**Background**

A rental firm hires out automated guided vehicles to warehouses for peak seasons. Each vehicle needs an electric jacking actuator under its load platform, to lift loaded racks clear of their stands. Hirers' crews overload the vehicles and drive into jammed racks, and depots must repair them overnight.

**Goals**

- Lift 1000 kg by at least 135 mm, at 6 mm/s or faster, ten times an hour.
- Bear 24 kN pressing down on the load plate without damage.
- Hold the load with the power off while the vehicle is moving.
- Let one person lower the load by hand. The depot's crank fits 40 mm of a 20 mm shaft with a 6 mm key.
- Let the depot change the motor without opening the lifting gear. The flange is the 130 mm servo type: 110 mm spigot, four M8 on a 145 mm circle.
- Work indoors at 5 to 40 °C, among dust and splashes from floor scrubbers.

**Constraints**

- Deck: four M16 bolts on 114 x 168 mm. The lift axis lies on the centreline, 58 mm from one 114 mm pair. Around it the deck has a 60 mm opening, with 100 mm of free depth. The deck may be cut away more than 80 mm to either side of the axis.
- Platform: four M16 bolts on an 82 mm circle. It runs in its own guides, which take side loads.
- Lowered height above the deck: 210 mm at most. Plan: 430 x 225 mm without cable tails. Mass: 35 kg at most.
- Supply: 48 V, from a servo drive set up for a 1500 W, 1500 rpm motor, with 24 V and 5 V auxiliaries.
- Volume: 300 a year, at a middle price.
- The maker builds gearboxes in small batches. It has no thread grinder, and its gear hobber feeds only along the blank's axis.

**Design reasoning**

**What the lift demands**

1. *Load cases.* One tonne is 9.81 kN. The abuse case is 24 kN straight down. The platform's guides take side loads, so I design for thrust. The motor gives 1500 W / 157 rad/s = 9.6 N m.

**Getting the stroke into a low body**

2. *A screw that slides through a turning nut.* A screw that turns in place, with a travelling nut, needs about 135 mm of stroke, 43 mm of nut, 32 mm of bearings and a 17 mm plate. Its bearings are wider than the deck opening, so all 227 mm would stand above the deck, over the 210 mm limit. With a sliding screw, only the plate and its hub stand above the body.

3. *The screw drops through the deck.* Below its shoulder it needs the nut (43 mm), the distance from nut to cover top (24 mm), the travel and a 12 mm stop collar. Even at 135 mm of stroke plus 1 mm of overtravel at each end, that is 216 mm, under a shoulder only 148 mm above the deck. A telescopic screw would avoid this, but doubles the threads that wear. I use the deck opening instead and take 152 mm of stroke. A closed tube, 54 mm in diameter and 89 mm deep, protects the screw end. A 4 mm vent lets it breathe.

4. *A trapezoidal thread.* A ball screw wastes less power but runs back under load, so holding would be left to the gearing and brake behind it. Tr40x7 has a lead angle of atan(7 / (π x 36.5)) = 3.5°, which greased bronze on steel holds at rest. Ten lifts an hour can afford the friction.

**Turning the nut**

5. *One worm pair, 24:1.* At 1500 rpm and 7 mm lead, 6 mm/s allows a ratio of 29 at most. 24:1 gives 7.3 mm/s. Spur gears would need two stages and more shafts. The worm does it in one pair and lays the motor flat. Module 3 with a 40 mm worm and a 72 mm wheel gives 56 mm between axes.

6. *Motor torque.* I estimate 12% efficiency for worm and screw together. One tonne then needs 9810 x 0.007 / (2π x 24 x 0.12) = 3.8 N m of the 9.6 available. At rated torque the jack can push about 25 kN, just over the abuse load; peak torque would double the force. Even 25 kN would hoist a rack of 2.5 tonnes, so the fitting instructions set the drive's torque limit, for peaks too, 10% above the most that a test lift of one tonne draws with cold grease at 5 °C.

7. *Heat.* Lifting takes 3.8 x 157 = 600 W and delivers 72 W. Over 21 s that leaves 11 kJ. Twenty such strokes an hour average about 60 W in the gearing.

**Carrying 24 kN to the deck**

8. *Wheel and nut are one phosphor bronze piece.* At least 37 mm of thread carries load at both ends of the stroke. With the slots taken off, each turn offers 336 mm², so 24 kN gives 24,000 / (336 x 37/7) = 14 MPa.

9. *Thrust bearings.* Two 51111 bearings hold the wheel. The lower one sits on 26 mm of iron, and its 66.5 mm ball circle lies outside the 60 mm deck opening, so the load goes straight down. The wheel's hubs run in plain 55 mm bores for the worm's side force.

10. *Screw and plate.* The C45 screw's thread relief keeps 738 mm² after the slots: 33 MPa at 24 kN. The plate seats on a shoulder of 414 mm²: 58 MPa.

11. *Keeping the screw from turning.* With thread friction of 0.12, the nut drags the screw round with 33 N m at one tonne and 82 N m at 24 kN. Two bronze keys in the cover run in slots deeper than the thread, so they always have solid flank to bear on. The cover passes the torque to the housing through four dog-point screws: 82 / 0.054 / 4 = 380 N each.

12. *Stops.* The plate's hub meets the cover below; a pinned collar meets the nut above. They only keep the screw in its nut. The drive must halt on the vehicle's limit sensors.

**Holding, cranking and changing the motor**

13. *Brake.* Vibration can make a self-locking thread creep. Without any friction, one tonne would turn the motor with 9810 x 0.007 / (2π x 24) = 0.46 N m. A 10 N m spring-applied brake holds that.

14. *Crank end.* The worm's far end is a 20 mm keyed shaft, 46 mm long, under a push-on sleeve.

15. *A short motor.* The jack and adapter use 220 mm of the 430 mm length. Catalogue motors of this torque with a brake are commonly longer than the 210 mm left. I build a bought stator and rotor into our own shell, with brake and encoder, in 164 mm.

16. *Separation.* A jaw coupling rated 21 N m sits in the adapter. Behind it the adapter has its own lip seal on the worm, so the motor comes off four M8 screws while the gear stays closed.

**Making 300 a year**

- Housing, cover and end cap: sand-cast iron; adapter: ductile iron. Seats are machined, and castings have 1° of draft where the pattern needs it.
- Worm: C45, turned, induction hardened and polished, as we have no thread grinder.
- Wheel: cast and turned. Its throated teeth would need a radial hob feed, so each gap is ball milled.
- Screw, top plate, collar, bush and motor shaft: turned. Guide keys: milled.
- Motor shell: sawn from an aluminium extrusion. Shields and rear cover: milled, since this volume does not pay for die-casting tools.
- Shims, nameplate and gland plate: laser cut.
- Screw tube: sawn and threaded, with a laser-cut cap welded on.
- Bought: bearings, seals, coupling, stator and rotor, brake, encoder, glands, fasteners and the battery lead.

**Cables**

Three phase leads and the brake cable leave through M12 glands on the shell's flat side. The encoder cable leaves through the rear cover. None of them moves with the lift.

**Assembly and service**

1. Press the thrust bearings' shaft washers onto the wheel on the bench, so no force passes the balls. Lay the lower bearing and wheel in the housing.
2. Screw the worm into mesh from the side and fit its taper bearings.
3. Measure the end play, grind the two shims to leave 0.03 to 0.08 mm, and close both ends.
4. Fit the upper thrust bearing. Wind in the cover with its bush, keys and greased screw.
5. Drill for the dog points, lock the cover, and fit the plate.
6. From below, fit the collar, its pin and the tube.
7. Fit the coupling's worm hub and spider, then the finished motor, which carries the other hub.
8. Fill with 140 g of grease; add 10 g at each service.

**Check against the brief**

- 1000 kg: 3.8 of 9.6 N m by estimate; to be tested.
- Stroke: met, 152 mm. Speed: met, 7.3 mm/s at 1500 rpm.
- 24 kN: thread, screw and shoulder calculate sound: 14 MPa where cast phosphor bronze yields at about 130, and 33 and 58 MPa where C45 yields at about 300. The lower thrust bearing's static rating is above 80 kN. The wheel's teeth and the guide keys need a proof load. To be tested.
- Holding without power: met, 10 N m against 0.46.
- Hand lowering: missed, for want of a switch at the crank end. It must cut the drive before the crank can go on, or the motor could whirl it at 1500 rpm. The shaft's sleeve turns with the worm, so the switch needs a fixed guard to hold it closed. That guard, its clearance from the depot's crank and the switch's place in the vehicle's stop circuit have still to be worked out. The shaft lies 61.5 mm above the deck, so a longer crank arm needs the deck cut away on that side too. The brake has no hand release, so the crank drags 10 N m unless 24 V is fed to it. A fused 24 V, 1.2 Ah battery lead that takes the brake plug therefore goes in the box with each jack. The full stroke takes 521 turns: at 60 a minute that is 9 minutes, and 0.11 Ah at the brake's 0.75 A. The lead's label says to pull the power plug first, but nothing enforces it. The effort at the crank is to be tested.
- Ten lifts an hour at 5 to 40 °C: heat, stiff cold grease and nut wear to be tested.
- Motor change and flange: met, 110 mm spigot and four M8 on 145 mm; the gear's seal stays in the adapter.
- Deck and platform bolts: met, M16 on 114 x 168 mm with the axis 58 mm from one pair, and on an 82 mm circle. The motor flange reaches 3.5 mm below the deck plane, where the deck is cut away.
- Lowered height: met, 190 mm. Depth: met, 89 mm. Plan: met, 384 x 202 mm.
- Mass: about 30 kg by estimate; to be weighed.
- Supply: met, 48 V, 1500 W, 1500 rpm; brake 24 V, encoder 5 V.
- Dust and splashes: to be tested. The screw has no bellows, so it depends on grease and a close bush, and the bare steel top plate must be kept oiled. The thread's groove runs open through the bush: if it lets dirt or water in, a bellows must be added.
- Price at 300 a year: not costed. Ball milling 24 gaps per wheel is the slow step.

Still open: running into a stop at speed jams the jack, and it must be wound free by hand. I have yet to work out the blow on collar, screw and nut, and to ask the firm for a second limit sensor at each end. The sensors must also halt the drive earlier, for which the stroke has 17 mm to spare.

The model below has neither the crank-end switch nor the battery lead, and its drive forces are what the motor could push without the lower limit. No jack leaves for a hirer before that switch, the lower drive limit and the battery lead are all in place.

design.py (build123d, millimetres) builds the pieces and their assembly, and ends with product, the parts list, where each made piece names the folder of its shop programs. Its other words: bodies: what moves as one, the first standing still; joins: how the copies of a body hold; joints: a tree, each at 0 in the pose drawn; flexible: thin and springy; stops: copies that meet at the end of a range; couples: gears, screws, belts and cables; cables: drawn only; order: each copy with the way it comes from, and how far; show: about six seconds of the product at work; stands: false if it is held, hung or bolted down; mounted: what a wall, door or bench holds; part_of: the larger machine; carries: the load of its use; yearly: how many are made in a year; spec: the ratings, loads, sizes and flows of such a product; drives: what moves each axis; tools: tool points with their payload; tolerances: datums, sizes and fits that matter, by piece. Part 1 of 3:

FILE: design.py
"""AGV jacking lift actuator: a 48 V servo motor drives a 24:1 worm, whose bronze wheel is the nut of a keyed Tr40x7 lifting screw."""

import math

from build123d import *


UP = (Align.CENTER, Align.CENTER, Align.MIN)
DOWN = (Align.CENTER, Align.CENTER, Align.MAX)
SLIP, HUB_SLIP = 0.06, 0.03  # off the diameter of a spigot, and of a shaft in a keyed hub
RUN = 0.08  # off the diameter of a journal
TIGHT, SNUG = 0.015, 0.01  # on the diameter of a seat: m5 under the taper roller bearings, k5 or k6 elsewhere
PRESS, BUSH_PRESS = 0.04, 0.06  # on the diameter: under the rotor, and on the guide bush
SHRUNK = 0.18  # on the stator's diameter: the aluminium shell takes it at 220 C, and grips it up to 135 C
DRAFT = 1
LEAN = math.tan(math.radians(DRAFT))
DRILL_POINT = 140
EDGE_BREAK, CAST_BREAK = 0.4, 0.8  # chamfers on the edges that a hand meets: between two cut faces, and where a cut face meets the cast skin
CENTRE_D, CENTRE_DEPTH = 4, 2 * math.sqrt(3)  # 60 degree centre hole

# Drive
STROKE, OVERTRAVEL, RISEN = 152, 1, 3  # the stops lie OVERTRAVEL past each end of the stroke; the screw stands RISEN above the lower one
TRAVEL = STROKE + 2 * OVERTRAVEL
RATIO, MODULE, PRESSURE_ANGLE = 24, 3, 20
WORM_Y, WORM_Z = -56, 61.5
WORM_LEAD, WORM_D, WHEEL_D = math.pi * MODULE, 40, MODULE * RATIO
WORM_TIP, WORM_ROOT, WORM_PLAY = WORM_D + 2 * MODULE, WORM_D - 2.4 * MODULE, 0.3
WORM_TURN = 158  # where the keys point, from +y
SCREW_D, SCREW_ROOT, SCREW_LEAD, FLANK = 40, 32, 7, 15  # Tr40x7, ISO 2904
NUT_MINOR, NUT_MAJOR, THREAD_PLAY = 33.2, 41, 0.15
THREAD_DEPTH, THREAD_START = (SCREW_D - SCREW_ROOT) / 2, 30  # screw and nut are coned off to the thread's root, the screw's lower end at 45 degrees and the rest at this angle to the end faces, so that no feather edge is left
THREAD_RUN, NUT_MOUTH = THREAD_DEPTH * math.tan(math.radians(THREAD_START)), NUT_MINOR + 2 * THREAD_DEPTH
MOTOR_NM, MOTOR_RPM, EFFICIENCY = 9.6, 1500, 0.12  # the efficiency is that of worm and screw together; both lock themselves

# Housing; the origin lies on the base plane, under the screw
BASE_X, BASE_FRONT, BASE_BACK, FOOT_T, FOOT_R = 75, -127, 74, 18, 10
LEDGE_X, LEDGE_T, LEDGE_FRONT, LEDGE_BACK, FOOT_FLARE = 68, 11, -84, 31, 11
FOOT_HOLE, FOOT_HOLES = 17, [(x, y) for x in (-57, 57) for y in (-110, 58)]  # M16 on 168 x 114
FOOT_SINK, FOOT_TOP = FOOT_HOLE + 2 * CAST_BREAK, FOOT_T - (FOOT_HOLES[-1][0] - BASE_X / 2) * LEAN  # the drafted foot's height at its hole
CHAMBER_D, CHAMBER_BACK_D, FLAT_X, FLAT_BACK, FLAT_TOP, HOUSING_TOP = 120, 114, 55, 22, 96, 118.5
RIB_W, RIB_FOOT, RIB_HEAD = 14, 68, 59
BARREL_D, BARREL_END, PLINTH_Y, BLEND = 75, 57.5, -80, 3
PAD_W, PAD_SLOPE, PAD_OUT = 70, 64, 38.2
NAMEPLATE_W, NAMEPLATE_H, NAMEPLATE_T, NAMEPLATE_DOWN, NAMEPLATE_OUT, PIN_PITCH = 48, 34, 0.5, 37, 36.2, 42
SEAT_MARGIN, SEAT_R, SEAT_WALL, PIN_D, PIN_DEPTH = 1, 3.5, 1.2, 2, 6.5  # above its wall the seat's rim is chamfered
FILLER_ANGLE, FILLER_OUT, FILLER_BOSS_D, FILLER_THREAD = 42, 43, 20, 10
WHEEL_ROOM_D, WORM_ROOM_D, WORM_ROOM_X = 86, 52, 27  # cored
COVER_THREAD, COVER_PITCH, PILOT_D = 95, 2, 90
TUBE_THREAD, TUBE_PITCH, TUBE_THREAD_L = 52, 1.5, 10
CAP_BOLTS = [(30.5 * math.cos(math.radians(a)), 30.5 * math.sin(math.radians(a))) for a in (90, 210, 330)]
CAP_BOLT_D, CAP_BOLT_DEPTH = 6, 18

# Bearings and seals of the jack
THRUST_BORE, THRUST_OD, THRUST_H, THRUST_BALL = 55, 78, 16, 8.73  # 51111
THRUST_SEAT = THRUST_OD + RUN  # the housing washers follow the play of the wheel's journals
TAPER_BORE, TAPER_OD, TAPER_T, TAPER_CUP, CAGE_ROOM = 25, 47, 15, 11.5, 1.2  # 32005
SEAL_OD, SEAL_W, SEAL_DEPTH, SEAL_STOP_D = 40, 7, 7.3, 38
SHIM_T, END_PLAY = 0.5, 0.05  # nominal: the worm's play is measured in each box, and its two shims are ground, 0.35 to 0.85 thick, to leave 0.03 to 0.08
KEY_W, KEY_DEPTH, LONG_KEY, SHORT_KEY = 6, 3.5, 32, 14  # DIN 6885 A

# Worm wheel, from its middle plane
WHEEL_FACE, WHEEL_SHOULDER, WHEEL_SHOULDER_D, WHEEL_SEAT = 30, 19.5, 70, 26
WHEEL_BOTTOM, WHEEL_TOP, NUT_BOTTOM, WHEEL_BORE, WHEEL_BACKLASH = -47.5, 62.5, 19.5, 46, 0.1
WHEEL_OD, THROAT_R, GAP_R = WHEEL_D + 3 * MODULE, WORM_D / 2 - MODULE, WORM_D / 2 + 1.25 * MODULE  # the tips and the roots of the teeth wrap the worm's axis at these radii
ROOT_FILLET, GAP_WRAP, GREASE_D = 1.25, 48, 4  # a gap runs so many degrees round the worm, to each side
FLOOR_Z = WORM_Z - WHEEL_SHOULDER - THRUST_H
CEILING_Z = WORM_Z + WHEEL_SHOULDER + THRUST_H

# Worm, from its middle
WORM_HALF, WORM_SHOULDER, WORM_SHOULDER_D = 22, 32, 31
WORM_END_D, FREE_STEP, FREE_END, FREE_KEY = 20, 70, 116, 95  # 20 k6 shaft end with a DIN 6885 key
END_HOLE, END_HOLE_DEPTH = 6, 18
CAP_X = BARREL_END + SHIM_T
SPIGOT_L = CAP_X - WORM_SHOULDER - TAPER_T - END_PLAY / 2
CAP_T = 6
COUPLING_D, COUPLING_HUB, COUPLING_GAP, COUPLING_ROOM = 40, 17, 16, 2  # jaws and spider are COUPLING_ROOM shorter than the gap between the hubs
HUB_SCREW, HUB_SCREW_L, HUB_SCREW_AT, HUB_SCREW_TURN = 5, 8, 13, -120  # from the hub's back, and from its key
SLEEVE_D, SLEEVE_BORE, SLEEVE_FLARE, SLEEVE_WALL = 24, WORM_END_D - 0.08, 32, 2

# Top cover, from the underside of its flange
COVER_Z, COVER_T, BOSS_D, BOSS_TOP = 119, 9, 65, 29
LOCK_R, LOCK_TURN, SET_SCREW, SET_SCREW_L = 54, 60, 6, 8
LOCK_SCREW_L, DOG_D, DOG_L, DOG_DEPTH = 10, 4, 3, 4  # ISO 4028; the dog points stand in holes in the housing's rim
BUSH_OD, BUSH_L, BUSH_FLANGE, BUSH_FLANGE_T, BUSH_BORE = 45, 20.5, 51, 2, SCREW_D + 0.15  # the press takes back 0.05 of the bore
BUSH_SEAT = BOSS_TOP - BUSH_L - 0.5
GUIDE_KEY_W, GUIDE_KEY_L, GUIDE_KEY_R, GUIDE_KEY_OUT, GUIDE_KEY_AT = 8, 18, 1.5, 27, 9.2  # a key's tail, in the bush and the cover
BLADE_L, BLADE_IN, BLADE_OUT = 22, 13.2, 19.6  # its blade, which reaches below the root of the thread
KEYWAY_TOP, GUIDE_TURN = BOSS_TOP - 2, 120  # the cover's keyways are closed above, against dirt
BOSS_Z = COVER_Z + BOSS_TOP

# Lifting screw and top plate, from the screw's shoulder
SHOULDER_Z = BOSS_Z + RISEN
SCREW_L = BOSS_Z + TRAVEL - WORM_Z - NUT_BOTTOM  # for the whole stroke it passes through the vehicle's deck
STUB_D, STUB_PITCH, HUB_D, HUB_L, PLATE_D, PLATE_T = 30, 2, 50, 24, 120, 17
STUB_L = HUB_L + PLATE_T
SHOULDER_L, RUNOUT_D, RUNOUT_L = 5, SCREW_ROOT - 0.5, 8  # the plate seats on a plain shoulder of the screw's full diameter; the lifting thread ends in a relief below it
PLATE_CIRCLE, PLATE_HOLE, PLATE_TURN, HUB_LOCK_Z, HUB_LOCK_TURN = 82, 17, 15, 13, -55  # M16 on a circle of 82
SLOT_W, SLOT_FLOOR = GUIDE_KEY_W + 0.1, BLADE_IN - 0.2  # two slots, open at the lower end
STOP_D, STOP_T, STOP_THREAD, STOP_PITCH, STOP_RELIEF = WHEEL_BORE - 0.1, 12, 24, 1.5, 2.5  # the collar that stops the screw and guides its lower end
STOP_PIN_D, STOP_PIN_L, STOP_PIN_AT = 6, 40, 6.5  # ISO 8752; it keeps the wheel from turning the collar loose
BYPASS_D, BYPASS_CIRCLE = 5, 36  # grease and air pass the collar through two holes in line with the screw's slots; they also take a pin spanner
TUBE_OD, TUBE_ID, TUBE_L, TUBE_CAP_D, TUBE_CAP_T = 54, 47, 87, 51, 2  # under the base: a screw that rises 152 in a body 148 high must pass through it
VENT_D, VENT_DOWN = 4, 20  # the tube breathes as the screw leaves and enters it
DECK_Z = TUBE_L + TUBE_CAP_T  # the vehicle's deck, on which the housing is bolted; it is cut away for the tube and under the motor

# Adapter, from the face that meets the housing
ADAPTER_L, ADAPTER_T, ADAPTER_BORE, ADAPTER_SCREW_SEAT, ADAPTER_SEAL = 44, 10, 46, 33, 9
ADAPTER_CORNERS_D, ACCESS_D, ACCESS_TURN, DRAIN_D = 174, 8, WORM_TURN + HUB_SCREW_TURN, 4  # the key's way to the coupling's screw, and the drain between the seals
FLANGE, FLANGE_R, REGISTER_D, REGISTER_L, FLANGE_CIRCLE, FLANGE_SCREW = 130, 12, 110, 4, 145, 8  # 130 servo flange
MOTOR_X = -CAP_X - ADAPTER_L

# Motor; stations are measured back from the flange's face
FRONT_T, SHELL_L, REAR_T, REAR_PAD, LID_L = 11, 115, 6, 4, 28
SHELL_END = FRONT_T + SHELL_L
LID_SEAT = SHELL_END + REAR_T + REAR_PAD
SHELL_W, SHELL_CORE, SHELL_RIB_IN, SHELL_RIB_OUT, NOTCH_R = 126, 120, 25, 40, 4.5
GROOVE, GROOVE_PITCH = 0.7, 2.4
TIE_X, TIE_Y, TIE_L, TIE_PORT, TIE_PAD, NUT_SLOT, NUT_SLOT_DEPTH = 55.5, 33, 130, 7, 2, 10.4, 9
SPOT_D, SPOT_DEPTH, WASHER_T = 22, 2, 1.6
STATOR_OD, STATOR_ID, STACK_L, STACK_FRONT, SHELL_BORE, AIR_GAP = 110, 76, 50, 33, 107, 0.7
FRONT_BEARING, FRONT_BEARING_AT, FRONT_RECESS, FRONT_SEAL_AT = (25, 47, 12), 15, 3, 7  # 6005
BORE_CLIP_T, BORE_CLIP_GROOVE_D, BORE_CLIP_GROOVE_W = 1.75, 49.5, 1.85  # DIN 472
CORD, CORD_DEPTH, CORD_ROOM, COVER_RING, PLATE_RING = 1.5, 1.15, 2, 78, 14  # O-rings and their grooves
REAR_BEARING, REAR_BEARING_AT, WAVE_H = (15, 35, 11), SHELL_END + 1, 1.7  # 6202
MOTOR_SHAFT_D, MOTOR_SHAFT_STEP, ROTOR_BORE, BRAKE_BORE, ENCODER_BORE = 22, 6, 30, 20, 8
BRAKE_D, BRAKE_L, BRAKE_HUB_AT, BRAKE_HUB_L, BRAKE_CIRCLE, BRAKE_TURN = 84, 30, 98, 16, 64, 60
BRAKE_SEAT_D = BRAKE_D + SLIP
CLIP_T, CLIP_GROOVE_D, CLIP_GROOVE_W = 1.2, 19, 1.3  # DIN 471
REAR_HUB_D, REAR_HUB_END, ENCODER_CIRCLE, ENCODER_STEP, ENCODER_SHAFT_END = 54, 141.5, 45, 141, 159
ENCODER_SCREW, ENCODER_SCREW_DEPTH = 3, 9
LID_D, LID_WALL, LID_T, LID_FLANGE_D, LID_EDGE = 78, 3, 4, 86, 1.5
LUG_X, LUG_TOP, LUG_BOTTOM, LID_SCREW_AT, LID_SCREW_DEPTH, LID_WASHER_T = 45, 29, 13, (40, 23.5), 8, 0.5
TAB_Y, TAB_W, TAB_AT, TAB_HOLE, TAB_R = -15, 24, 14, 13, 3.5
GLAND_PLATE, GLAND_PLATE_T, GLAND_PLATE_PITCH, GLAND_PLATE_SCREW, GLAND_PLATE_DEPTH = 22, 4, 16, 2.5, 6
GLAND_D, GLAND_PITCH, GLAND_H, GLAND_RING_T, CABLE_D = 12, 1.5, 19, 1, 6.5
PHASE_AT, PHASE_PITCH, BRAKE_LEAD_AT = 99, 22.5, 117
SIDE_GLANDS = [(PHASE_PITCH, PHASE_AT), (0, PHASE_AT), (-PHASE_PITCH, PHASE_AT), (0, BRAKE_LEAD_AT)]
LEAD_BEND = 3 * CABLE_D + 1
LEAD_OUTLETS = [(47, 80), (41, 20), (47, -80)]  # radius and angle at which each phase's flying lead leaves the winding
PLUG_Y, POWER_PLUG_H, ROUND_PLUG_D = 55, 14, 19  # the leads end in plugs


def polar(radius, count, start=0):
    return [(radius * math.cos(a), radius * math.sin(a)) for a in (math.radians(start + 360 * k / count) for k in range(count))]


def pinwheel(x, y):
    return [(x, y), (-y, x), (-x, -y), (y, -x)]


LOCK_HOLES = polar(LOCK_R, 4, LOCK_TURN)
TIES = pinwheel(TIE_X, TIE_Y)
LID_SCREWS = pinwheel(*LID_SCREW_AT)
FLANGE_SCREWS = polar(FLANGE_CIRCLE / 2, 4, 45)
BRAKE_SCREWS = polar(BRAKE_CIRCLE / 2, 3, BRAKE_TURN)
ENCODER_SCREWS = polar(ENCODER_CIRCLE / 2, 2, 90)
GLAND_PLATE_SCREWS = pinwheel(GLAND_PLATE_PITCH / 2, GLAND_PLATE_PITCH / 2)
CLEAR = {2.5: 2.9, 3: 3.4, 4: 4.5, 6: 6.6, 8: 9}  # ISO 273
COARSE = {2.5: 0.45, 3: 0.5, 4: 0.7, 5: 0.8, 6: 1, 8: 1.25}


def section(*corners):
    """Half the section of a round piece, from corners (radius, z); a third number is a chamfer, or a radius if it is negative."""
    with BuildSketch() as half:
        Polygon(*[corner[:2] for corner in corners], align=None)
        for r, z, size in (corner for corner in corners if len(corner) > 2):
            vertex = half.vertices().sort_by_distance((r, z, 0))[0]
            chamfer(vertex, size) if size > 0 else fillet(vertex, -size)
    return Plane.XZ * half.sketch


def tapped_hole(d, depth):
    """A blind coarse thread from z = 0 downward, with the point of its drill."""
    core = (d - COARSE[d]) / 2
    with BuildPart() as hole:
        revolve(section((0, 0), (d / 2, 0), (d / 2, 2 * COARSE[d] - depth), (core, 2 * COARSE[d] - depth), (core, -depth), (0, -depth - core / math.tan(math.radians(DRILL_POINT / 2)))), Axis.Z)
    return hole.part


def thread_groove(root, crest, root_width, flank, lead, z, turns):
    """The turns of a right-hand groove from the radius root out past the radius crest; the first starts at height z on +x."""
    past = crest + math.copysign(0.4, crest - root)
    wide = root_width / 2 + abs(past - root) * math.tan(math.radians(flank))
    with BuildPart() as turn:
        sweep(section((root, -root_width / 2), (past, -wide), (past, wide), (root, root_width / 2)), Edge.make_helix(lead, lead, crest), is_frenet=True)
    return [turn.part.moved(Pos(0, 0, z + k * lead)) for k in range(turns)]


def groove_root(lead, depth, flank, play):
    """The width of a thread's groove at a depth below its pitch line."""
    return lead / 2 - 2 * depth * math.tan(math.radians(flank)) + play


SCREW_GROOVE = groove_root(SCREW_LEAD, (SCREW_D - SCREW_LEAD / 2 - SCREW_ROOT) / 2, FLANK, THREAD_PLAY)
WORM_GROOVE = groove_root(WORM_LEAD, (WORM_D - WORM_ROOT) / 2, PRESSURE_ANGLE, WORM_PLAY)
WORM_PHASE = WORM_LEAD * WORM_TURN / 360  # a groove faces the wheel
NUT_PHASE = (SHOULDER_Z - WORM_Z + SCREW_LEAD * (0.5 - GUIDE_TURN / 360)) % SCREW_LEAD
GREASE_HOLES = [(NUT_PHASE + SCREW_LEAD * (3 + turn / 360), turn) for turn in (0, 120, 240)]  # from the gear room, through the upper bearing, into the nut's groove


def keyway(d, z, length):
    """A closed DIN 6885 keyway on +x of a shaft."""
    with BuildPart() as way:
        with BuildSketch(Plane.YZ.offset(d / 2 - KEY_DEPTH)):
            with Locations((0, z)):
                SlotOverall(length, KEY_W, rotation=90)
        extrude(amount=KEY_W)
    return way.part


def radial(z, turn):
    """A place on the axis whose z points outward, at the angle turn."""
    return Pos(0, 0, z) * Rot(0, 0, turn) * Rot(0, 90, 0)


def both_mouths(low, high):
    """The two ends of a through hole along z, each looking out of it."""
    return Location((0, 0, low), (180, 0, 0)), Pos(0, 0, high)


def rim(part, z):
    """The outline of a piece's widest flat face at the height z."""
    return part.faces().filter_by(Plane.XY).filter_by_position(Axis.Z, z - 0.01, z + 0.01).sort_by(lambda face: face.outer_wire().length)[-1].outer_wire().edges()


def barrel_plane(slope, out, down=0):
    """A plane that looks out from the worm's axis and rises at slope."""
    normal = Vector(0, -math.sin(math.radians(slope)), math.cos(math.radians(slope)))
    return Plane(Vector(0, WORM_Y, WORM_Z) + normal * out - normal.cross(Vector(1, 0, 0)) * down, x_dir=(1, 0, 0), z_dir=normal)


WORM_AXIS = Plane((0, WORM_Y, WORM_Z), x_dir=(0, 1, 0), z_dir=(1, 0, 0))
NAMEPLATE_SEAT = barrel_plane(PAD_SLOPE, NAMEPLATE_OUT, NAMEPLATE_DOWN)
FILLER_SEAT = barrel_plane(FILLER_ANGLE, FILLER_OUT)


# ---------------------------------------------------------------- The jack


def housing_base():
    """Half the base, drafted from the parting at x = 0."""
    off = BASE_X / 2 * LEAN
    flare = lambda x: FOOT_FLARE * (x - FLAT_X) / (BASE_X - FLAT_X)
    with BuildPart() as base:
        with BuildSketch(Plane.XY.offset(-FOOT_T)) as plan:
            Polygon((0, BASE_FRONT - off), (BASE_X, BASE_FRONT + off), *[(x, LEDGE_FRONT - flare(x)) for x in (BASE_X, LEDGE_X)],
                    *[(x, LEDGE_BACK + flare(x)) for x in (LEDGE_X, BASE_X)], (BASE_X, BASE_BACK - off), (0, BASE_BACK + off), align=None)
            fillet(plan.vertices().filter_by_position(Axis.Y, BASE_FRONT + FOOT_R, BASE_BACK - FOOT_R), 5)
            fillet([v for v in plan.vertices() if v.X > 1 and not BASE_FRONT + 1 < v.Y < BASE_BACK - 1], FOOT_R)
        extrude(amount=3 * FOOT_T)
        split(bisect_by=Plane((BASE_X / 2, 0, FOOT_T), z_dir=(LEAN, 0, 1)), keep=Keep.BOTTOM)
        fillet([e for e in base.faces().sort_by(Axis.Z)[-1].edges() if e.center().X > 0.1], 1.5)
    return base.part


def housing_recess():
    """The room over the ledge between two feet."""
    with BuildPart() as recess:
        with BuildSketch():
            Polygon((FLAT_X, LEDGE_FRONT + 0.3), (BASE_X, LEDGE_FRONT + 0.3 - FOOT_FLARE), (BASE_X, LEDGE_BACK - 0.3 + FOOT_FLARE), (FLAT_X, LEDGE_BACK - 0.3), align=None)
        extrude(amount=FOOT_T + BLEND + 2)
        split(bisect_by=Plane((LEDGE_X, 0, LEDGE_T), z_dir=(LEAN, 0, 1)))
        fillet([e for e in recess.edges() if e.center().X < BASE_X - 1 and e.center().Z < FOOT_T + BLEND], BLEND)
    return recess.part


def housing_barrel():
    """Half the worm's barrel on its plinth."""
    with BuildPart() as barrel:
        with BuildSketch(Plane.XY.offset(5)):
            Polygon((0, PLINTH_Y - FLAT_X * LEAN), (FLAT_X, PLINTH_Y), (FLAT_X, 0), (0, 0), align=None)
        extrude(amount=WORM_Z - 5)
        with Locations(WORM_AXIS):
            Cone(BARREL_D / 2 + FLAT_X * LEAN, BARREL_D / 2, FLAT_X, align=UP, rotation=(0, 0, -45))
        fillet([e for e in barrel.edges(Select.NEW) if 1 < e.center().X < FLAT_X - 1 and e.center().Y < WORM_Y], 5)
    return barrel.part


def housing_pad():
    """Half the sloping pad of the nameplate, blended into the barrel."""
    slope = barrel_plane(PAD_SLOPE, PAD_OUT)
    top = [tuple(barrel_plane(PAD_SLOPE, out, -3).origin)[1:] for out in (10, 60)]
    with BuildPart() as pad:
        with BuildSketch(Plane.YZ):
            Polygon(top[1], (BASE_FRONT - 20, 8), (WORM_Y, 8), top[0], align=None)
        extrude(amount=PAD_W / 2, dir=(1, 0, 0))
        add(housing_barrel())
        fillet([e for e in pad.edges(Select.NEW) if abs(e.center().X - PAD_W / 2) < 0.01 and e.center().Y < PLINTH_Y + 5 and e.center().Z > 9], BLEND)
        split(bisect_by=Plane(slope.origin, z_dir=slope.z_dir + Vector(LEAN, 0, 0)), keep=Keep.BOTTOM)
        split(bisect_by=Plane.YZ.offset(PAD_W / 2 + 2 * BLEND + 1), keep=Keep.BOTTOM)
    return pad.part


def housing_skin(stock=0):
    """The outside of the housing; with stock on its machined faces, drafted, it is the casting."""
    r, back, rib = CHAMBER_D / 2, CHAMBER_BACK_D / 2, RIB_W / 2
    flat_front, step = (FLAT_X, -math.sqrt(r**2 - FLAT_X**2)), (math.sqrt(back**2 - (FLAT_BACK + 6) ** 2), FLAT_BACK + 6)
    rib_root = (rib, math.sqrt(back**2 - rib**2))
    with BuildPart() as skin:
        with BuildSketch() as plan:  # the wheel's chamber with its rib
            with BuildLine():
                RadiusArc((0, -r), flat_front, -r)
                Polyline(flat_front, (FLAT_X, FLAT_BACK), step)
                RadiusArc(step, rib_root, -back)
                Polyline(rib_root, (rib, BASE_BACK), (0, BASE_BACK), (0, -r))
            make_face()
            fillet(plan.vertices().filter_by_position(Axis.Y, 0, r), BLEND + 0.5)
        extrude(amount=FLAT_TOP + 10)
        split(bisect_by=Plane((0, RIB_FOOT, FOOT_T), z_dir=(LEAN, 1, (RIB_FOOT - RIB_HEAD) / (FLAT_TOP - FOOT_T))), keep=Keep.BOTTOM)
        add(housing_barrel())
        fillet([e for e in skin.edges(Select.NEW) if e.center().Z > WORM_Z + BARREL_D / 3 and e.center().X > 0.1], BLEND + 1)
        add(housing_pad())
        add(housing_base())
        rising = [e for f in skin.faces() if f.bounding_box().max.Z > FOOT_T + 2 * BLEND and f.center().X > 0.1 for e in f.edges()]
        fillet([e for e in rising if all(abs((e @ t).Z - FOOT_T) < 1 for t in (0, 1)) and e.center().X > 0.1], BLEND)
        add(housing_recess(), mode=Mode.SUBTRACT)
        with BuildPart():  # the round collar under the cover
            revolve(section((0, FLAT_TOP - 4), (FLAT_X - 1, FLAT_TOP - 4), (r, FLAT_TOP), (r, HOUSING_TOP + stock, 0.8), (0, HOUSING_TOP + stock)), Axis.Z)
            split(bisect_by=Plane.YZ)
        with Locations(WORM_AXIS.offset(FLAT_X)):
            Cone(BARREL_D / 2, BARREL_D / 2 - (BARREL_END + stock - FLAT_X) * LEAN, BARREL_END + stock - FLAT_X, align=UP, rotation=(0, 0, -45))
        split(bisect_by=Plane((0, 0, -stock), z_dir=(-LEAN if stock else 0, 0, 1)))
        if stock:
            split(bisect_by=Plane((0, 0, HOUSING_TOP + stock - 0.1), z_dir=(-LEAN, 0, -1)))
        mirror(about=Plane.YZ)
        boss = FILLER_BOSS_D / 2
        revolve(FILLER_SEAT * section((0, stock / 2), (boss, stock / 2), (boss, -3.5, -BLEND), (boss + 10, -12), (0, -12)), Axis(FILLER_SEAT.origin, FILLER_SEAT.z_dir))
    return skin.part


WHEEL_ROOM = [(THRUST_SEAT / 2, FLOOR_Z + 6), (WHEEL_ROOM_D / 2, FLOOR_Z + 10)]
HOUSING_UPPER_BORE = [(COVER_THREAD / 2, HOUSING_TOP, 0.5), (COVER_THREAD / 2, CEILING_Z + 5), (COVER_THREAD / 2 + 0.5, CEILING_Z + 5), (COVER_THREAD / 2 + 0.5, CEILING_Z + 1),
                      (PILOT_D / 2, CEILING_Z + 1, 0.8), (PILOT_D / 2, CEILING_Z - 7), (WHEEL_ROOM_D / 2, CEILING_Z - 7)]
HOUSING_LOWER_BORE = [(THRUST_SEAT / 2, FLOOR_Z), (THRUST_BORE / 2, FLOOR_Z, 0.8), (THRUST_BORE / 2, TUBE_THREAD_L), (TUBE_THREAD / 2, TUBE_THREAD_L), (TUBE_THREAD / 2, 0)]
WORM_ROOM = [(TAPER_OD / 2, WORM_ROOM_X + 3), (WORM_ROOM_D / 2, WORM_ROOM_X), (WORM_ROOM_D / 2 + 0.5, 0)]


def make_housing():
    barrel_bore = [(TAPER_OD / 2 + 0.8, BARREL_END), (TAPER_OD / 2, BARREL_END - 0.8), *WORM_ROOM]
    mouth = HOUSING_UPPER_BORE[0][2]
    with BuildPart() as housing:
        add(housing_skin())
        for seat in (Plane.XY, WORM_AXIS.offset(BARREL_END), WORM_AXIS.offset(-BARREL_END), FILLER_SEAT):
            chamfer(housing.faces().filter_by(seat).sort_by_distance(seat.origin)[0].edges(), CAST_BREAK)
        revolve(section((0, HOUSING_TOP), (COVER_THREAD / 2 + mouth, HOUSING_TOP), (COVER_THREAD / 2, HOUSING_TOP - mouth), *HOUSING_UPPER_BORE[1:], *WHEEL_ROOM[::-1], *HOUSING_LOWER_BORE, (0, 0)), Axis.Z, mode=Mode.SUBTRACT)
        revolve(WORM_AXIS * Rot(0, 0, 180) * section((0, BARREL_END), *barrel_bore, *[(r, -x) for r, x in barrel_bore[-2::-1]], (0, -BARREL_END)), Axis(WORM_AXIS.origin, (1, 0, 0)), mode=Mode.SUBTRACT)
        with Locations(*FOOT_HOLES), Locations(*both_mouths(0, FOOT_TOP)):
            CounterSinkHole(FOOT_HOLE / 2, FOOT_SINK / 2, FOOT_T, 90)
        with Locations(*[Location((side * BARREL_END, WORM_Y + y, WORM_Z + z), (0, side * 90, 0)) for side in (1, -1) for y, z in CAP_BOLTS]):
            add(tapped_hole(CAP_BOLT_D, CAP_BOLT_DEPTH), mode=Mode.SUBTRACT)
        with Locations((0, 0, HOUSING_TOP)), Locations(*LOCK_HOLES):
            Cylinder(DOG_D / 2, DOG_DEPTH, align=DOWN, mode=Mode.SUBTRACT)
        with Locations(FILLER_SEAT):
            Cylinder(FILLER_THREAD / 2, FILLER_OUT / 2, align=DOWN, mode=Mode.SUBTRACT)
        with BuildSketch(NAMEPLATE_SEAT) as recess:
            RectangleRounded(NAMEPLATE_W + 2 * SEAT_MARGIN, NAMEPLATE_H + 2 * SEAT_MARGIN, SEAT_R)
        extrude(amount=SEAT_WALL, mode=Mode.SUBTRACT)
        extrude(recess.sketch.moved(Pos(NAMEPLATE_SEAT.z_dir * SEAT_WALL)), amount=2 * CAST_BREAK, taper=-45, mode=Mode.SUBTRACT)
        with Locations(NAMEPLATE_SEAT), GridLocations(PIN_PITCH, 0, 2, 1):
            Cylinder(PIN_D / 2, PIN_DEPTH, align=DOWN, mode=Mode.SUBTRACT)
    return housing.part


COVER_BOTTOM = CEILING_Z - 5 - COVER_Z
COVER_UPPER = [(BOSS_D / 2, BOSS_TOP, 0.8), (BOSS_D / 2, COVER_T, -2), (CHAMBER_D / 2, COVER_T, 0.8)]
COVER_LOWER = [(PILOT_D / 2 - SLIP / 2, COVER_BOTTOM, 0.8), (PILOT_D / 2 - SLIP / 2, COVER_BOTTOM + 10), (COVER_THREAD / 2, COVER_BOTTOM + 10, 1.5), (COVER_THREAD / 2, -5),
               (COVER_THREAD / 2 - 1.5, -5), (COVER_THREAD / 2 - 1.5, 0), (CHAMBER_D / 2, 0, 0.5)]
COVER_BORE = [(THRUST_SEAT / 2, COVER_BOTTOM, 0.5), (THRUST_SEAT / 2, CEILING_Z - COVER_Z), (THRUST_BORE / 2, CEILING_Z - COVER_Z, 0.8), (THRUST_BORE / 2, BUSH_SEAT),
              (BUSH_OD / 2, BUSH_SEAT, 0.8), (BUSH_OD / 2, BOSS_TOP, 0.3)]
LOCK_SCREWS = polar(LOCK_R, 4, LOCK_TURN - GUIDE_TURN)


def make_top_cover():
    with BuildPart() as cover:
        revolve(section(*COVER_UPPER, *COVER_LOWER[::-1], *COVER_BORE), Axis.Z)
        with Locations(*LOCK_SCREWS):
            Hole(SET_SCREW / 2, COVER_T)
        Box(2 * GUIDE_KEY_OUT, GUIDE_KEY_W, KEYWAY_TOP, align=UP, mode=Mode.SUBTRACT)  # two keyways
    return cover.part


BUSH_OUTSIDE = [((BUSH_OD + BUSH_PRESS) / 2, BUSH_L, 0.5), ((BUSH_OD + BUSH_PRESS) / 2, 0), (BUSH_FLANGE / 2, 0), (BUSH_FLANGE / 2, -BUSH_FLANGE_T, 0.3)]
BUSH_INSIDE = [(BUSH_BORE / 2, BUSH_L, 0.5), (BUSH_BORE / 2, -BUSH_FLANGE_T, 0.5)]


def bush_window():
    with BuildSketch(Plane.YZ) as window:
        with Locations((0, GUIDE_KEY_AT)):
            RectangleRounded(GUIDE_KEY_W, GUIDE_KEY_L, GUIDE_KEY_R)
    return window.sketch


def make_guide_bush():
    """It is pressed into the cover from below, so its flange is caught between cover and wheel; its two windows hold the keys."""
    with BuildPart() as bush:
        revolve(section(*BUSH_OUTSIDE, *BUSH_INSIDE[::-1]), Axis.Z)
        extrude(bush_window(), amount=BUSH_OD, both=True, mode=Mode.SUBTRACT)
    return bush.part


GUIDE_KEY_H, BLADE_H = GUIDE_KEY_OUT - BLADE_IN, BLADE_OUT - BLADE_IN


def guide_key_outline(length, corner):
    with BuildSketch() as outline:
        RectangleRounded(length - SLIP, GUIDE_KEY_W - SLIP, corner)
    return outline.sketch


def make_guide_key():
    """Two of them share the screw's torque: each blade bears on its slot's wall."""
    with BuildPart() as key:
        extrude(guide_key_outline(BLADE_L, 0.5), amount=BLADE_H)
        extrude(guide_key_outline(GUIDE_KEY_L, GUIDE_KEY_R), amount=GUIDE_KEY_H)
        chamfer(key.edges().group_by(Axis.Z)[0] + key.edges().group_by(Axis.Z)[-1], 0.3)
    return key.part


def wheel_hub(side, end):
    """From the wheel's end in to its rim: journal, bearing seat, shoulder."""
    return [((THRUST_BORE - RUN) / 2, end, 0.8), ((THRUST_BORE - RUN) / 2, side * (WHEEL_SEAT + 1)), ((THRUST_BORE + SNUG) / 2, side * WHEEL_SEAT), ((THRUST_BORE + SNUG) / 2, side * WHEEL_SHOULDER),
            (WHEEL_SHOULDER_D / 2, side * WHEEL_SHOULDER), (WHEEL_OD / 2, side * WHEEL_FACE / 2)]


WHEEL_INSIDE = [(WHEEL_BORE / 2, WHEEL_BOTTOM, 1.5), (WHEEL_BORE / 2, NUT_BOTTOM), (NUT_MOUTH / 2, NUT_BOTTOM), (NUT_MINOR / 2, NUT_BOTTOM + THREAD_RUN),
                (NUT_MINOR / 2, WHEEL_TOP - THREAD_RUN), (NUT_MOUTH / 2, WHEEL_TOP)]


def gap_angle(r, z):
    """The angle from +x of the gap's +y flank, at radius r and height z: the farthest that the worm's thread reaches there as the two turn together."""
    def reach(across):
        along = math.sqrt(r**2 - across**2)
        depth = -WORM_Y - along
        thread_edge = WORM_LEAD / 4 + WHEEL_BACKLASH / 2 - (math.hypot(depth, z) - WORM_D / 2) * math.tan(math.radians(PRESSURE_ANGLE)) + MODULE / 2 * math.atan2(z, depth)
        return math.atan2(across, along) - (across - thread_edge) / (WHEEL_D / 2)

    widest = math.sqrt(r**2 - (-WORM_Y - math.sqrt(GAP_R**2 - z**2)) ** 2)
    return max(reach(widest * k / 50) for k in range(-50, 51))


def gap_flank(radius, wrap):
    """The y of that flank, at a radius from the worm's axis and the angle wrap round it."""
    x, y, z = -WORM_Y - radius * math.cos(wrap), 0, radius * math.sin(wrap)
    for _ in range(4):
        y = x * math.tan(gap_angle(math.hypot(x, y), z))
    return y


def tooth_gap(wrap):
    """The gap between two teeth, in a plane through the worm's axis; its -y flank is the +y flank upside down."""
    radii = [GAP_R - ROOT_FILLET - MODULE * 3 * k / 7 for k in range(8)]
    left, right = [(radius, gap_flank(radius, wrap)) for radius in radii], [(radius, -gap_flank(radius, -wrap)) for radius in radii]
    root = [(GAP_R, right[0][1] + ROOT_FILLET), (GAP_R, left[0][1] - ROOT_FILLET)]
    with BuildSketch(Plane((-WORM_Y, 0, 0), x_dir=(-math.cos(wrap), 0, math.sin(wrap)), z_dir=(-math.sin(wrap), 0, -math.cos(wrap)))) as gap:
        with BuildLine():
            add([Edge.make_spline(flank, parameters=range(len(radii))) for flank in (left, right[::-1])])
            Line(left[-1], right[-1])
            RadiusArc(right[0], root[0], -ROOT_FILLET)
            Line(*root)
            RadiusArc(root[1], left[0], -ROOT_FILLET)
        make_face()
    return gap.sketch


def wheel_gap():
    with BuildPart() as gap:
        loft([tooth_gap(math.radians(wrap)) for wrap in range(-GAP_WRAP, GAP_WRAP + 1, 8)])
    return gap.part


def make_worm_wheel():
    """A throated wheel: its flanks are the envelope of the worm, and touch it along lines across the face."""
    with BuildPart() as wheel:
        revolve(section(*wheel_hub(-1, WHEEL_BOTTOM), *wheel_hub(1, WHEEL_TOP)[::-1], *WHEEL_INSIDE[::-1]), Axis.Z)
        Torus(-WORM_Y, THROAT_R, mode=Mode.SUBTRACT)
        add(thread_groove(NUT_MAJOR / 2, NUT_MINOR / 2, SCREW_GROOVE, FLANK, SCREW_LEAD, NUT_PHASE, 9), mode=Mode.SUBTRACT)
        with Locations(*[radial(z, turn) for z, turn in GREASE_HOLES]):
            Cylinder(GREASE_D / 2, THRUST_BORE, align=UP, mode=Mode.SUBTRACT)
        with PolarLocations(0, RATIO, start_angle=180 / RATIO):
            add(wheel_gap(), mode=Mode.SUBTRACT)
    return wheel.part


def worm_side(side, step, end, end_d):
    """From a shaft end in to the thread: keyed end, journal for seal and bearing, shoulder."""
    return [(end_d / 2, side * end, 1), (end_d / 2, side * step), ((TAPER_BORE + TIGHT) / 2, side * step, 1.2), ((TAPER_BORE + TIGHT) / 2, side * WORM_SHOULDER),
            (WORM_SHOULDER_D / 2, side * WORM_SHOULDER, 0.3), (WORM_SHOULDER_D / 2, side * WORM_HALF, -1), (WORM_TIP / 2, side * (WORM_HALF - 4))]


DRIVEN_END, DRIVEN_KEY = CAP_X + COUPLING_HUB, CAP_X + COUPLING_HUB / 2
WORM_FREE_SIDE, WORM_DRIVEN_SIDE = worm_side(1, FREE_STEP, FREE_END, WORM_END_D + SNUG), worm_side(-1, CAP_X, DRIVEN_END, WORM_END_D - HUB_SLIP)


def make_worm():
    with BuildPart() as worm:
        revolve(section((0, CENTRE_DEPTH - DRIVEN_END), (CENTRE_D / 2, -DRIVEN_END), *WORM_DRIVEN_SIDE, *WORM_FREE_SIDE[::-1], (0, FREE_END)), Axis.Z)
        add(thread_groove(WORM_ROOT / 2, WORM_TIP / 2, WORM_GROOVE, PRESSURE_ANGLE, WORM_LEAD, WORM_PHASE - 4 * WORM_LEAD, 7), mode=Mode.SUBTRACT)
        add([keyway(WORM_END_D, FREE_KEY, LONG_KEY), keyway(WORM_END_D, -DRIVEN_KEY, SHORT_KEY)], mode=Mode.SUBTRACT)
        with Locations((0, 0, FREE_END)):
            add(tapped_hole(END_HOLE, END_HOLE_DEPTH), mode=Mode.SUBTRACT)
    return worm.part


STUB = [(STUB_D / 2, STUB_L, 1.2), (STUB_D / 2, 5), (STUB_D / 2 - 1.5, 5), (STUB_D / 2 - 1.5, 0)]  # M30x2
SCREW_SHOULDER = [(SCREW_D / 2, 0, 0.5), (SCREW_D / 2, -SHOULDER_L, 0.5)]
RUNOUT_END, RUNOUT_CONE = -SHOULDER_L - RUNOUT_L, (SCREW_D - RUNOUT_D) / 2 * math.tan(math.radians(THREAD_START))
RUNOUT = [(RUNOUT_D / 2, -SHOULDER_L), (RUNOUT_D / 2, RUNOUT_END), (SCREW_D / 2, RUNOUT_END - RUNOUT_CONE)]
SCREW_BODY = [*SCREW_SHOULDER, *RUNOUT, (SCREW_D / 2, -SCREW_L, THREAD_DEPTH)]
SCREW_TIP = -SCREW_L - STOP_T
TAIL = [(STOP_THREAD / 2, SCREW_TIP, 1), (STOP_THREAD / 2, -SCREW_L - STOP_RELIEF), (STOP_THREAD / 2 - 1.1, -SCREW_L - STOP_RELIEF), (STOP_THREAD / 2 - 1.1, -SCREW_L)]  # M24x1.5


def make_lifting_screw():
    turns = math.ceil(SCREW_L / SCREW_LEAD)
    with BuildPart() as screw:
        revolve(section((0, STUB_L), *STUB, *SCREW_BODY, *TAIL[::-1], (CENTRE_D / 2, SCREW_TIP), (0, SCREW_TIP + CENTRE_DEPTH)), Axis.Z)
        add(thread_groove(SCREW_ROOT / 2, SCREW_D / 2, SCREW_GROOVE, FLANK, SCREW_LEAD, -(turns + 1) * SCREW_LEAD, turns), mode=Mode.SUBTRACT)
        for side in (1, -1):
            with BuildSketch(Plane.YZ.offset(side * SLOT_FLOOR)), Locations((0, -SCREW_L)):
                SlotCenterToCenter(2 * SCREW_L, SLOT_W, rotation=90)
            extrude(amount=side * SCREW_D / 2, mode=Mode.SUBTRACT)
        with Locations(radial(-SCREW_L - STOP_PIN_AT, 90)):
            Cylinder(STOP_PIN_D / 2, SCREW_D, mode=Mode.SUBTRACT)
    return screw.part


PLATE_OUTSIDE = [(HUB_D / 2, 0, 0.5), (HUB_D / 2, HUB_L, -1), (PLATE_D / 2, HUB_L, 0.8), (PLATE_D / 2, STUB_L, 0.8)]
PLATE_HOLES, PLATE_SINK, HUB_LOCK_SINK = polar(PLATE_CIRCLE / 2, 4), PLATE_HOLE + 1, SET_SCREW + 1


def make_top_plate():
    with BuildPart() as plate:
        revolve(section((STUB_D / 2, 0), *PLATE_OUTSIDE, (STUB_D / 2, STUB_L, EDGE_BREAK)), Axis.Z)
        with Locations(*PLATE_HOLES), Locations(*both_mouths(HUB_L, STUB_L)):
            CounterSinkHole(PLATE_HOLE / 2, PLATE_SINK / 2, PLATE_T, 90)
        with Locations(radial(HUB_LOCK_Z, HUB_LOCK_TURN)), Locations(*both_mouths(-HUB_D / 2, HUB_D / 2)):
            CounterSinkHole(SET_SCREW / 2, HUB_LOCK_SINK / 2, HUB_D / 2, 90)
    return plate.part


STOP_OUTSIDE = [(STOP_D / 2, 0, 0.5), (STOP_D / 2, STOP_T, 0.5)]
BYPASS_HOLES = polar(BYPASS_CIRCLE / 2, 2)


def make_stop_collar():
    """It stops against the nut; over the upper half of the stroke it runs in the wheel's bore as the screw's lower guide."""
    with BuildPart() as collar:
        revolve(section((STOP_THREAD / 2, 0), *STOP_OUTSIDE, (STOP_THREAD / 2, STOP_T)), Axis.Z)
        with Locations(radial(STOP_PIN_AT, 90)):
            Cylinder(STOP_PIN_D / 2, 2 * STOP_D, mode=Mode.SUBTRACT)
        with Locations(*BYPASS_HOLES):
            Cylinder(BYPASS_D / 2, STOP_T, align=UP, mode=Mode.SUBTRACT)
    return collar.part


TUBE_NOSE = [(TUBE_THREAD / 2, TUBE_THREAD_L, 1), (TUBE_THREAD / 2, 3), (TUBE_THREAD / 2 - 1, 3), (TUBE_THREAD / 2 - 1, 0), (TUBE_OD / 2, 0)]


def make_screw_tube():
    with BuildPart() as tube:
        revolve(section((TUBE_ID / 2, TUBE_THREAD_L, 0.5), *TUBE_NOSE, (TUBE_OD / 2, -TUBE_L), (TUBE_ID / 2, -TUBE_L)), Axis.Z)
        with Locations(radial(-VENT_DOWN, 90)):
            Cylinder(VENT_D / 2, TUBE_OD, align=UP, mode=Mode.SUBTRACT)
    return tube.part


def make_tube_cap():
    with BuildPart() as cap:
        Cylinder(TUBE_CAP_D / 2, TUBE_CAP_T, align=UP)
    return cap.part


SPIGOT_R = (TAPER_OD - SLIP) / 2
CAP_INNER_SIDE = [(SPIGOT_R, -SPIGOT_L, 0.5), (SPIGOT_R, 0), (BARREL_D / 2, 0, 0.5), (BARREL_D / 2, CAP_T, 1)]
CAP_BORE = [(SEAL_OD / 2, CAP_T, 0.5), (SEAL_OD / 2, CAP_T - SEAL_DEPTH), (SEAL_STOP_D / 2, CAP_T - SEAL_DEPTH), (SEAL_STOP_D / 2, -SPIGOT_L, CAGE_ROOM)]


def make_end_cap():
    with BuildPart() as cap:
        revolve(section(*CAP_INNER_SIDE, *CAP_BORE), Axis.Z)
        with Locations(*CAP_BOLTS):
            Hole(CLEAR[CAP_BOLT_D] / 2, CAP_T)
    return cap.part


def shim_outline():
    with BuildSketch() as outline:
        Circle(BARREL_D / 2 - 0.5)
        Circle(TAPER_OD / 2 + 0.3, mode=Mode.SUBTRACT)
        with Locations(*CAP_BOLTS):
            Circle(CLEAR[CAP_BOLT_D] / 2 + 0.2, mode=Mode.SUBTRACT)
    return outline.sketch


def make_shim():
    with BuildPart() as shim:
        extrude(shim_outline(), amount=SHIM_T)
    return shim.part


def flange_outline():
    with BuildSketch() as outline:
        RectangleRounded(FLANGE, FLANGE, FLANGE_R)
    return outline.sketch


ADAPTER_NECK = [(SPIGOT_R, SPIGOT_L, 0.5), (SPIGOT_R, 0), (BARREL_D / 2, 0, 0.5), (BARREL_D / 2, ADAPTER_T - ADAPTER_L, -5)]
ADAPTER_INSIDE = [(REGISTER_D / 2, -ADAPTER_L, 0.5), (REGISTER_D / 2, REGISTER_L + 0.5 - ADAPTER_L), (ADAPTER_BORE / 2, REGISTER_L + 0.5 - ADAPTER_L, 1), (ADAPTER_BORE / 2, 0.5),
                  (SEAL_OD / 2, 0.5, 0.7), (SEAL_OD / 2, ADAPTER_SEAL), (SEAL_STOP_D / 2, ADAPTER_SEAL), (SEAL_STOP_D / 2, SPIGOT_L, CAGE_ROOM)]
ADAPTER_SINK = 11


def adapter_outline():
    with BuildSketch() as outline:
        Rectangle(FLANGE, FLANGE)
        Circle(ADAPTER_CORNERS_D / 2, mode=Mode.INTERSECT)
        fillet(outline.vertices(), 3)
    return outline.sketch


def make_adapter():
    with BuildPart() as adapter:
        revolve(section(*ADAPTER_NECK, (FLANGE, ADAPTER_T - ADAPTER_L), (FLANGE, -ADAPTER_L), *ADAPTER_INSIDE), Axis.Z)
        extrude(adapter_outline(), amount=ADAPTER_L + 1, both=True, mode=Mode.INTERSECT)
        chamfer([e for e in adapter.edges().filter_by_position(Axis.Z, ADAPTER_T - ADAPTER_L - 0.1, ADAPTER_T - ADAPTER_L + 0.1) if (e @ 0).length > FLANGE / 2], 0.8)
        with Locations((0, 0, -ADAPTER_L)), Locations(*FLANGE_SCREWS):
            Hole(FLANGE_SCREW / 2, ADAPTER_T + 1)
        with Locations(Location((0, 0, -ADAPTER_L), (0, 180, 0))), Locations(*CAP_BOLTS):
            CounterBoreHole(CLEAR[CAP_BOLT_D] / 2, ADAPTER_SINK / 2, ADAPTER_L - ADAPTER_SCREW_SEAT, ADAPTER_L + 1)
        for d, turn in ((ACCESS_D, ACCESS_TURN), (DRAIN_D, -90)):
            with Locations(radial(-HUB_SCREW_AT, turn)):
                Cylinder(d / 2, BARREL_D, align=UP, mode=Mode.SUBTRACT)
    return adapter.part

def nameplate_outline():
    with BuildSketch() as outline:
        RectangleRounded(NAMEPLATE_W, NAMEPLATE_H, SEAT_R - SEAT_MARGIN)
        with GridLocations(PIN_PITCH, 0, 2, 1):
            Circle(PIN_D / 2 + 0.2, mode=Mode.SUBTRACT)
    return outline.sketch


def make_nameplate():
    with BuildPart() as plate:
        extrude(nameplate_outline(), amount=NAMEPLATE_T)
    return plate.part


# ---------------------------------------------------------------- The motor; z points to the jack, x to the glands' side

SHELL_SEAT = STACK_FRONT + STACK_L - FRONT_T  # the stator's shoulder, from the shell's front end
SHELL_INSIDE = [(STATOR_OD / 2 + CORD_DEPTH, 0, 0.3), (STATOR_OD / 2 + CORD_DEPTH, -CORD_ROOM), (STATOR_OD / 2, -CORD_ROOM, 0.3), (STATOR_OD / 2, -SHELL_SEAT), (SHELL_BORE / 2, -SHELL_SEAT),
                (SHELL_BORE / 2, CORD_ROOM - SHELL_L, 0.3), (SHELL_BORE / 2 + CORD_DEPTH, CORD_ROOM - SHELL_L), (SHELL_BORE / 2 + CORD_DEPTH, -SHELL_L, 0.3)]  # an O-ring lies in each mouth


def shell_outline():
    """The extruded section: a round core, eight grooved ribs, and a flat wall for the glands."""
    half, rib = SHELL_W / 2, SHELL_RIB_OUT - SHELL_RIB_IN
    with BuildSketch() as outline:
        Circle(SHELL_CORE / 2)
        with PolarLocations(0, 2, angular_range=180), GridLocations(0, SHELL_RIB_IN + SHELL_RIB_OUT, 1, 2):
            Rectangle(SHELL_W, rib)
        Rectangle(half, 2 * SHELL_RIB_OUT, align=(Align.MIN, Align.CENTER))
        fillet([v for v in outline.vertices() if max(abs(v.X), abs(v.Y)) > half - 0.1], 1.5)
        fillet([v for v in outline.vertices() if abs(math.hypot(v.X, v.Y) - SHELL_CORE / 2) < 0.01 and min(abs(v.X), abs(v.Y)) > 1], NOTCH_R)
        crests = [(half, side * (SHELL_RIB_OUT - GROOVE_PITCH * (k + 1.5))) for side in (1, -1) for k in range(4)]
        flanks = [(half - GROOVE_PITCH * (k + 1.5), side * SHELL_RIB_OUT) for side in (1, -1) for k in range(5)]
        with Locations(*[p for at in crests for p in pinwheel(*at)[1:]], *[p for at in flanks for p in pinwheel(*at)]):
            RegularPolygon(GROOVE, 4, mode=Mode.SUBTRACT)
    return outline.sketch


def make_motor_shell():
    with BuildPart() as shell:
        revolve(section((SHELL_W, 0), *SHELL_INSIDE, (SHELL_W, -SHELL_L)), Axis.Z)
        extrude(shell_outline(), amount=SHELL_L + 1, both=True, mode=Mode.INTERSECT)
        with Locations(*TIES):
            Hole(TIE_PORT / 2, SHELL_L)
        with Locations(Plane.YZ.offset(SHELL_W / 2)), Locations(*[(y, FRONT_T - at) for y, at in SIDE_GLANDS]):
            Cylinder(GLAND_D / 2, SHELL_W / 4, align=DOWN, mode=Mode.SUBTRACT)
    return shell.part


BORE_CLIP_AT = FRONT_BEARING_AT + FRONT_BEARING[2]
FRONT_HUB_R, FRONT_HUB_END, FRONT_WEB = FRONT_BEARING[1] / 2 + 5, STACK_FRONT - 1.5, FRONT_T + 3
KEEPER_R, KEEPER_END = STATOR_OD / 2 - 4, STACK_FRONT - 0.5  # the spigot runs on as a ring that keeps the stator on its shoulder
FRONT_FACE = [((REGISTER_D - SLIP) / 2, 0), ((REGISTER_D - SLIP) / 2, REGISTER_L, 0.5), (REGISTER_D / 2 - 5, REGISTER_L, 0.5), (REGISTER_D / 2 - 5, -FRONT_RECESS),
              (ADAPTER_BORE / 2, -FRONT_RECESS, 0.5), (ADAPTER_BORE / 2, -FRONT_SEAL_AT - 0.5), (SEAL_OD / 2, -FRONT_SEAL_AT - 0.5, 0.5), (SEAL_OD / 2, -FRONT_SEAL_AT - SEAL_W), (SEAL_STOP_D / 2, -FRONT_SEAL_AT - SEAL_W)]
FRONT_POCKET = [(FRONT_HUB_R, -FRONT_HUB_END), (FRONT_HUB_R, -FRONT_WEB), (KEEPER_R, -FRONT_WEB), (KEEPER_R, -KEEPER_END)]
FRONT_BACK = [(STATOR_OD / 2 - 0.5, -KEEPER_END, 0.5), (STATOR_OD / 2 - 0.5, -FRONT_T - 8), ((STATOR_OD - SLIP) / 2, -FRONT_T - 6), ((STATOR_OD - SLIP) / 2, -FRONT_T)]
FRONT_BORE = [(FRONT_BEARING[1] / 2, -FRONT_HUB_END, 0.5), (FRONT_BEARING[1] / 2, -FRONT_BEARING_AT), (SEAL_STOP_D / 2, -FRONT_BEARING_AT)]
NUT_SLOT_END = TIE_X - 2.5


def nut_pockets():
    """They keep the tie screws' nuts from turning."""
    with BuildSketch() as pockets:
        with PolarLocations(0, 4), Locations((FLANGE / 2, TIE_Y)):
            SlotCenterToCenter(FLANGE - 2 * NUT_SLOT_END, NUT_SLOT)
    return pockets.sketch


def make_front_shield():
    with BuildPart() as shield:
        revolve(section(*FRONT_FACE, *FRONT_BORE[::-1], *FRONT_POCKET, *FRONT_BACK, (FLANGE, -FRONT_T), (FLANGE, 0)), Axis.Z)
        revolve(ring(SEAL_OD, BORE_CLIP_GROOVE_D, -BORE_CLIP_AT - BORE_CLIP_GROOVE_W, -BORE_CLIP_AT), Axis.Z, mode=Mode.SUBTRACT)
        extrude(flange_outline(), amount=FLANGE, both=True, mode=Mode.INTERSECT)
        with Locations(Location((0, 0, -FRONT_T), (180, 0, 0))), Locations(*FLANGE_SCREWS):
            CounterBoreHole(CLEAR[FLANGE_SCREW] / 2, SPOT_D / 2, SPOT_DEPTH, FRONT_T + 1)
        with Locations(*TIES):
            Hole(CLEAR[6] / 2, FRONT_T)
        extrude(nut_pockets(), amount=NUT_SLOT_DEPTH, dir=(0, 0, -1), mode=Mode.SUBTRACT)
        chamfer(rim(shield, 0) + rim(shield, -FRONT_T), EDGE_BREAK)
    return shield.part


def rear_outline():
    with BuildSketch() as outline:
        Circle(SHELL_CORE / 2)
        with PolarLocations(0, 2, angular_range=180):
            RectangleRounded(SHELL_W, 2 * SHELL_RIB_OUT, 3)
        fillet([v for v in outline.vertices() if abs(math.hypot(v.X, v.Y) - SHELL_CORE / 2) < 0.01], NOTCH_R)
    return outline.sketch


def lid_flange():
    """The rear cover's flange, and the pad under it: a ring with four lugs and the foot of the gland's tab."""
    with BuildSketch() as outline:
        Circle(LID_FLANGE_D / 2)
        with PolarLocations(0, 4):
            Polygon((LUG_X - 20, LUG_BOTTOM - 6), (LUG_X - 4, LUG_BOTTOM - 6), (LUG_X, LUG_BOTTOM), (LUG_X, LUG_TOP), (LUG_X - 20, LUG_TOP), align=None)
        with Locations((LUG_X, TAB_Y - TAB_W / 2)):
            Rectangle(20, LUG_TOP - TAB_Y + TAB_W / 2, align=(Align.MAX, Align.MIN))
        fillet(outline.vertices().sort_by_distance((LUG_X, TAB_Y - TAB_W / 2, 0))[0], 2)
        fillet([v for v in outline.vertices() if math.hypot(v.X, v.Y) < LID_FLANGE_D / 2 + 0.01 or max(abs(v.X), abs(v.Y)) > LUG_X - 0.01 and v.Y != TAB_Y - TAB_W / 2 + 2], NOTCH_R)
    return outline.sketch


REAR_HUB_Z, REAR_PAD_Z = SHELL_END - REAR_HUB_END, -REAR_T - REAR_PAD
REAR_SEAT_Z = SHELL_END - REAR_BEARING_AT - REAR_BEARING[2] - WAVE_H
REAR_SPIGOT = [((SHELL_BORE - SLIP) / 2, 0), ((SHELL_BORE - SLIP) / 2, 4.5, 0.5), (BRAKE_SEAT_D / 2, 4.5, 0.8), (BRAKE_SEAT_D / 2, 0)]  # its bore centres the brake
REAR_BORE = [(REAR_BEARING[1] / 2, 0, 0.8), (REAR_BEARING[1] / 2, REAR_SEAT_Z), (REAR_BEARING[1] / 2 - 5, REAR_SEAT_Z), (REAR_BEARING[1] / 2 - 5, REAR_HUB_Z)]
TIE_PAD_R, COVER_GROOVE_D = 7.5, COVER_RING + CORD


def tie_seats():
    """The seats of the tie screws, open to the corners."""
    with BuildSketch() as seats:
        with PolarLocations(0, 4), Locations((TIE_X + TIE_PAD_R, TIE_Y + TIE_PAD_R)):
            RectangleRounded(4 * TIE_PAD_R, 4 * TIE_PAD_R, 6)
    return seats.sketch


def make_rear_shield():
    with BuildPart() as shield:
        extrude(rear_outline(), amount=REAR_T, dir=(0, 0, -1))
        extrude(lid_flange(), amount=-REAR_PAD_Z, dir=(0, 0, -1))
        Cylinder(REAR_HUB_D / 2, -REAR_HUB_Z, align=DOWN)
        revolve(section(*REAR_SPIGOT), Axis.Z)
        revolve(section((0, 0), (REAR_BEARING[1] / 2 + 0.8, 0), (REAR_BEARING[1] / 2, -0.8), *REAR_BORE[1:], (0, REAR_HUB_Z)), Axis.Z, mode=Mode.SUBTRACT)
        with BuildSketch(Plane.XY.offset(-REAR_T)):
            add(tie_seats())
        extrude(amount=TIE_PAD, mode=Mode.SUBTRACT)
        chamfer(rim(shield, 0) + rim(shield, -REAR_T) + rim(shield, REAR_PAD_Z), EDGE_BREAK)
        revolve(ring(COVER_GROOVE_D - CORD_ROOM, COVER_GROOVE_D + CORD_ROOM, REAR_PAD_Z, REAR_PAD_Z + CORD_DEPTH), Axis.Z, mode=Mode.SUBTRACT)
        for places, d in ((TIES, CLEAR[6]), (BRAKE_SCREWS, CLEAR[4])):
            with Locations(*places):
                Cylinder(d / 2, -REAR_PAD_Z, align=DOWN, mode=Mode.SUBTRACT)
        with Locations(*[Location((x, y, REAR_PAD_Z), (180, 0, 0)) for x, y in LID_SCREWS]):
            add(tapped_hole(3, LID_SCREW_DEPTH), mode=Mode.SUBTRACT)
        with Locations(*[Location((x, y, REAR_HUB_Z), (180, 0, 0)) for x, y in ENCODER_SCREWS]):
            add(tapped_hole(ENCODER_SCREW, ENCODER_SCREW_DEPTH), mode=Mode.SUBTRACT)
    return shield.part


def lid_outline():
    with BuildSketch() as outline:
        Circle(LID_D / 2)
        with Locations((LUG_X, TAB_Y)):
            Rectangle(20, TAB_W, align=(Align.MAX, Align.CENTER))
        fillet([v for v in outline.vertices() if abs(math.hypot(v.X, v.Y) - LID_D / 2) < 0.01 and v.Y < -1], TAB_R)
        fillet(outline.vertices().group_by(Axis.X)[-1], 2)
    return outline.sketch


TAB_FACE = Plane((LUG_X, TAB_Y, -TAB_AT), x_dir=(0, 1, 0), z_dir=(1, 0, 0))
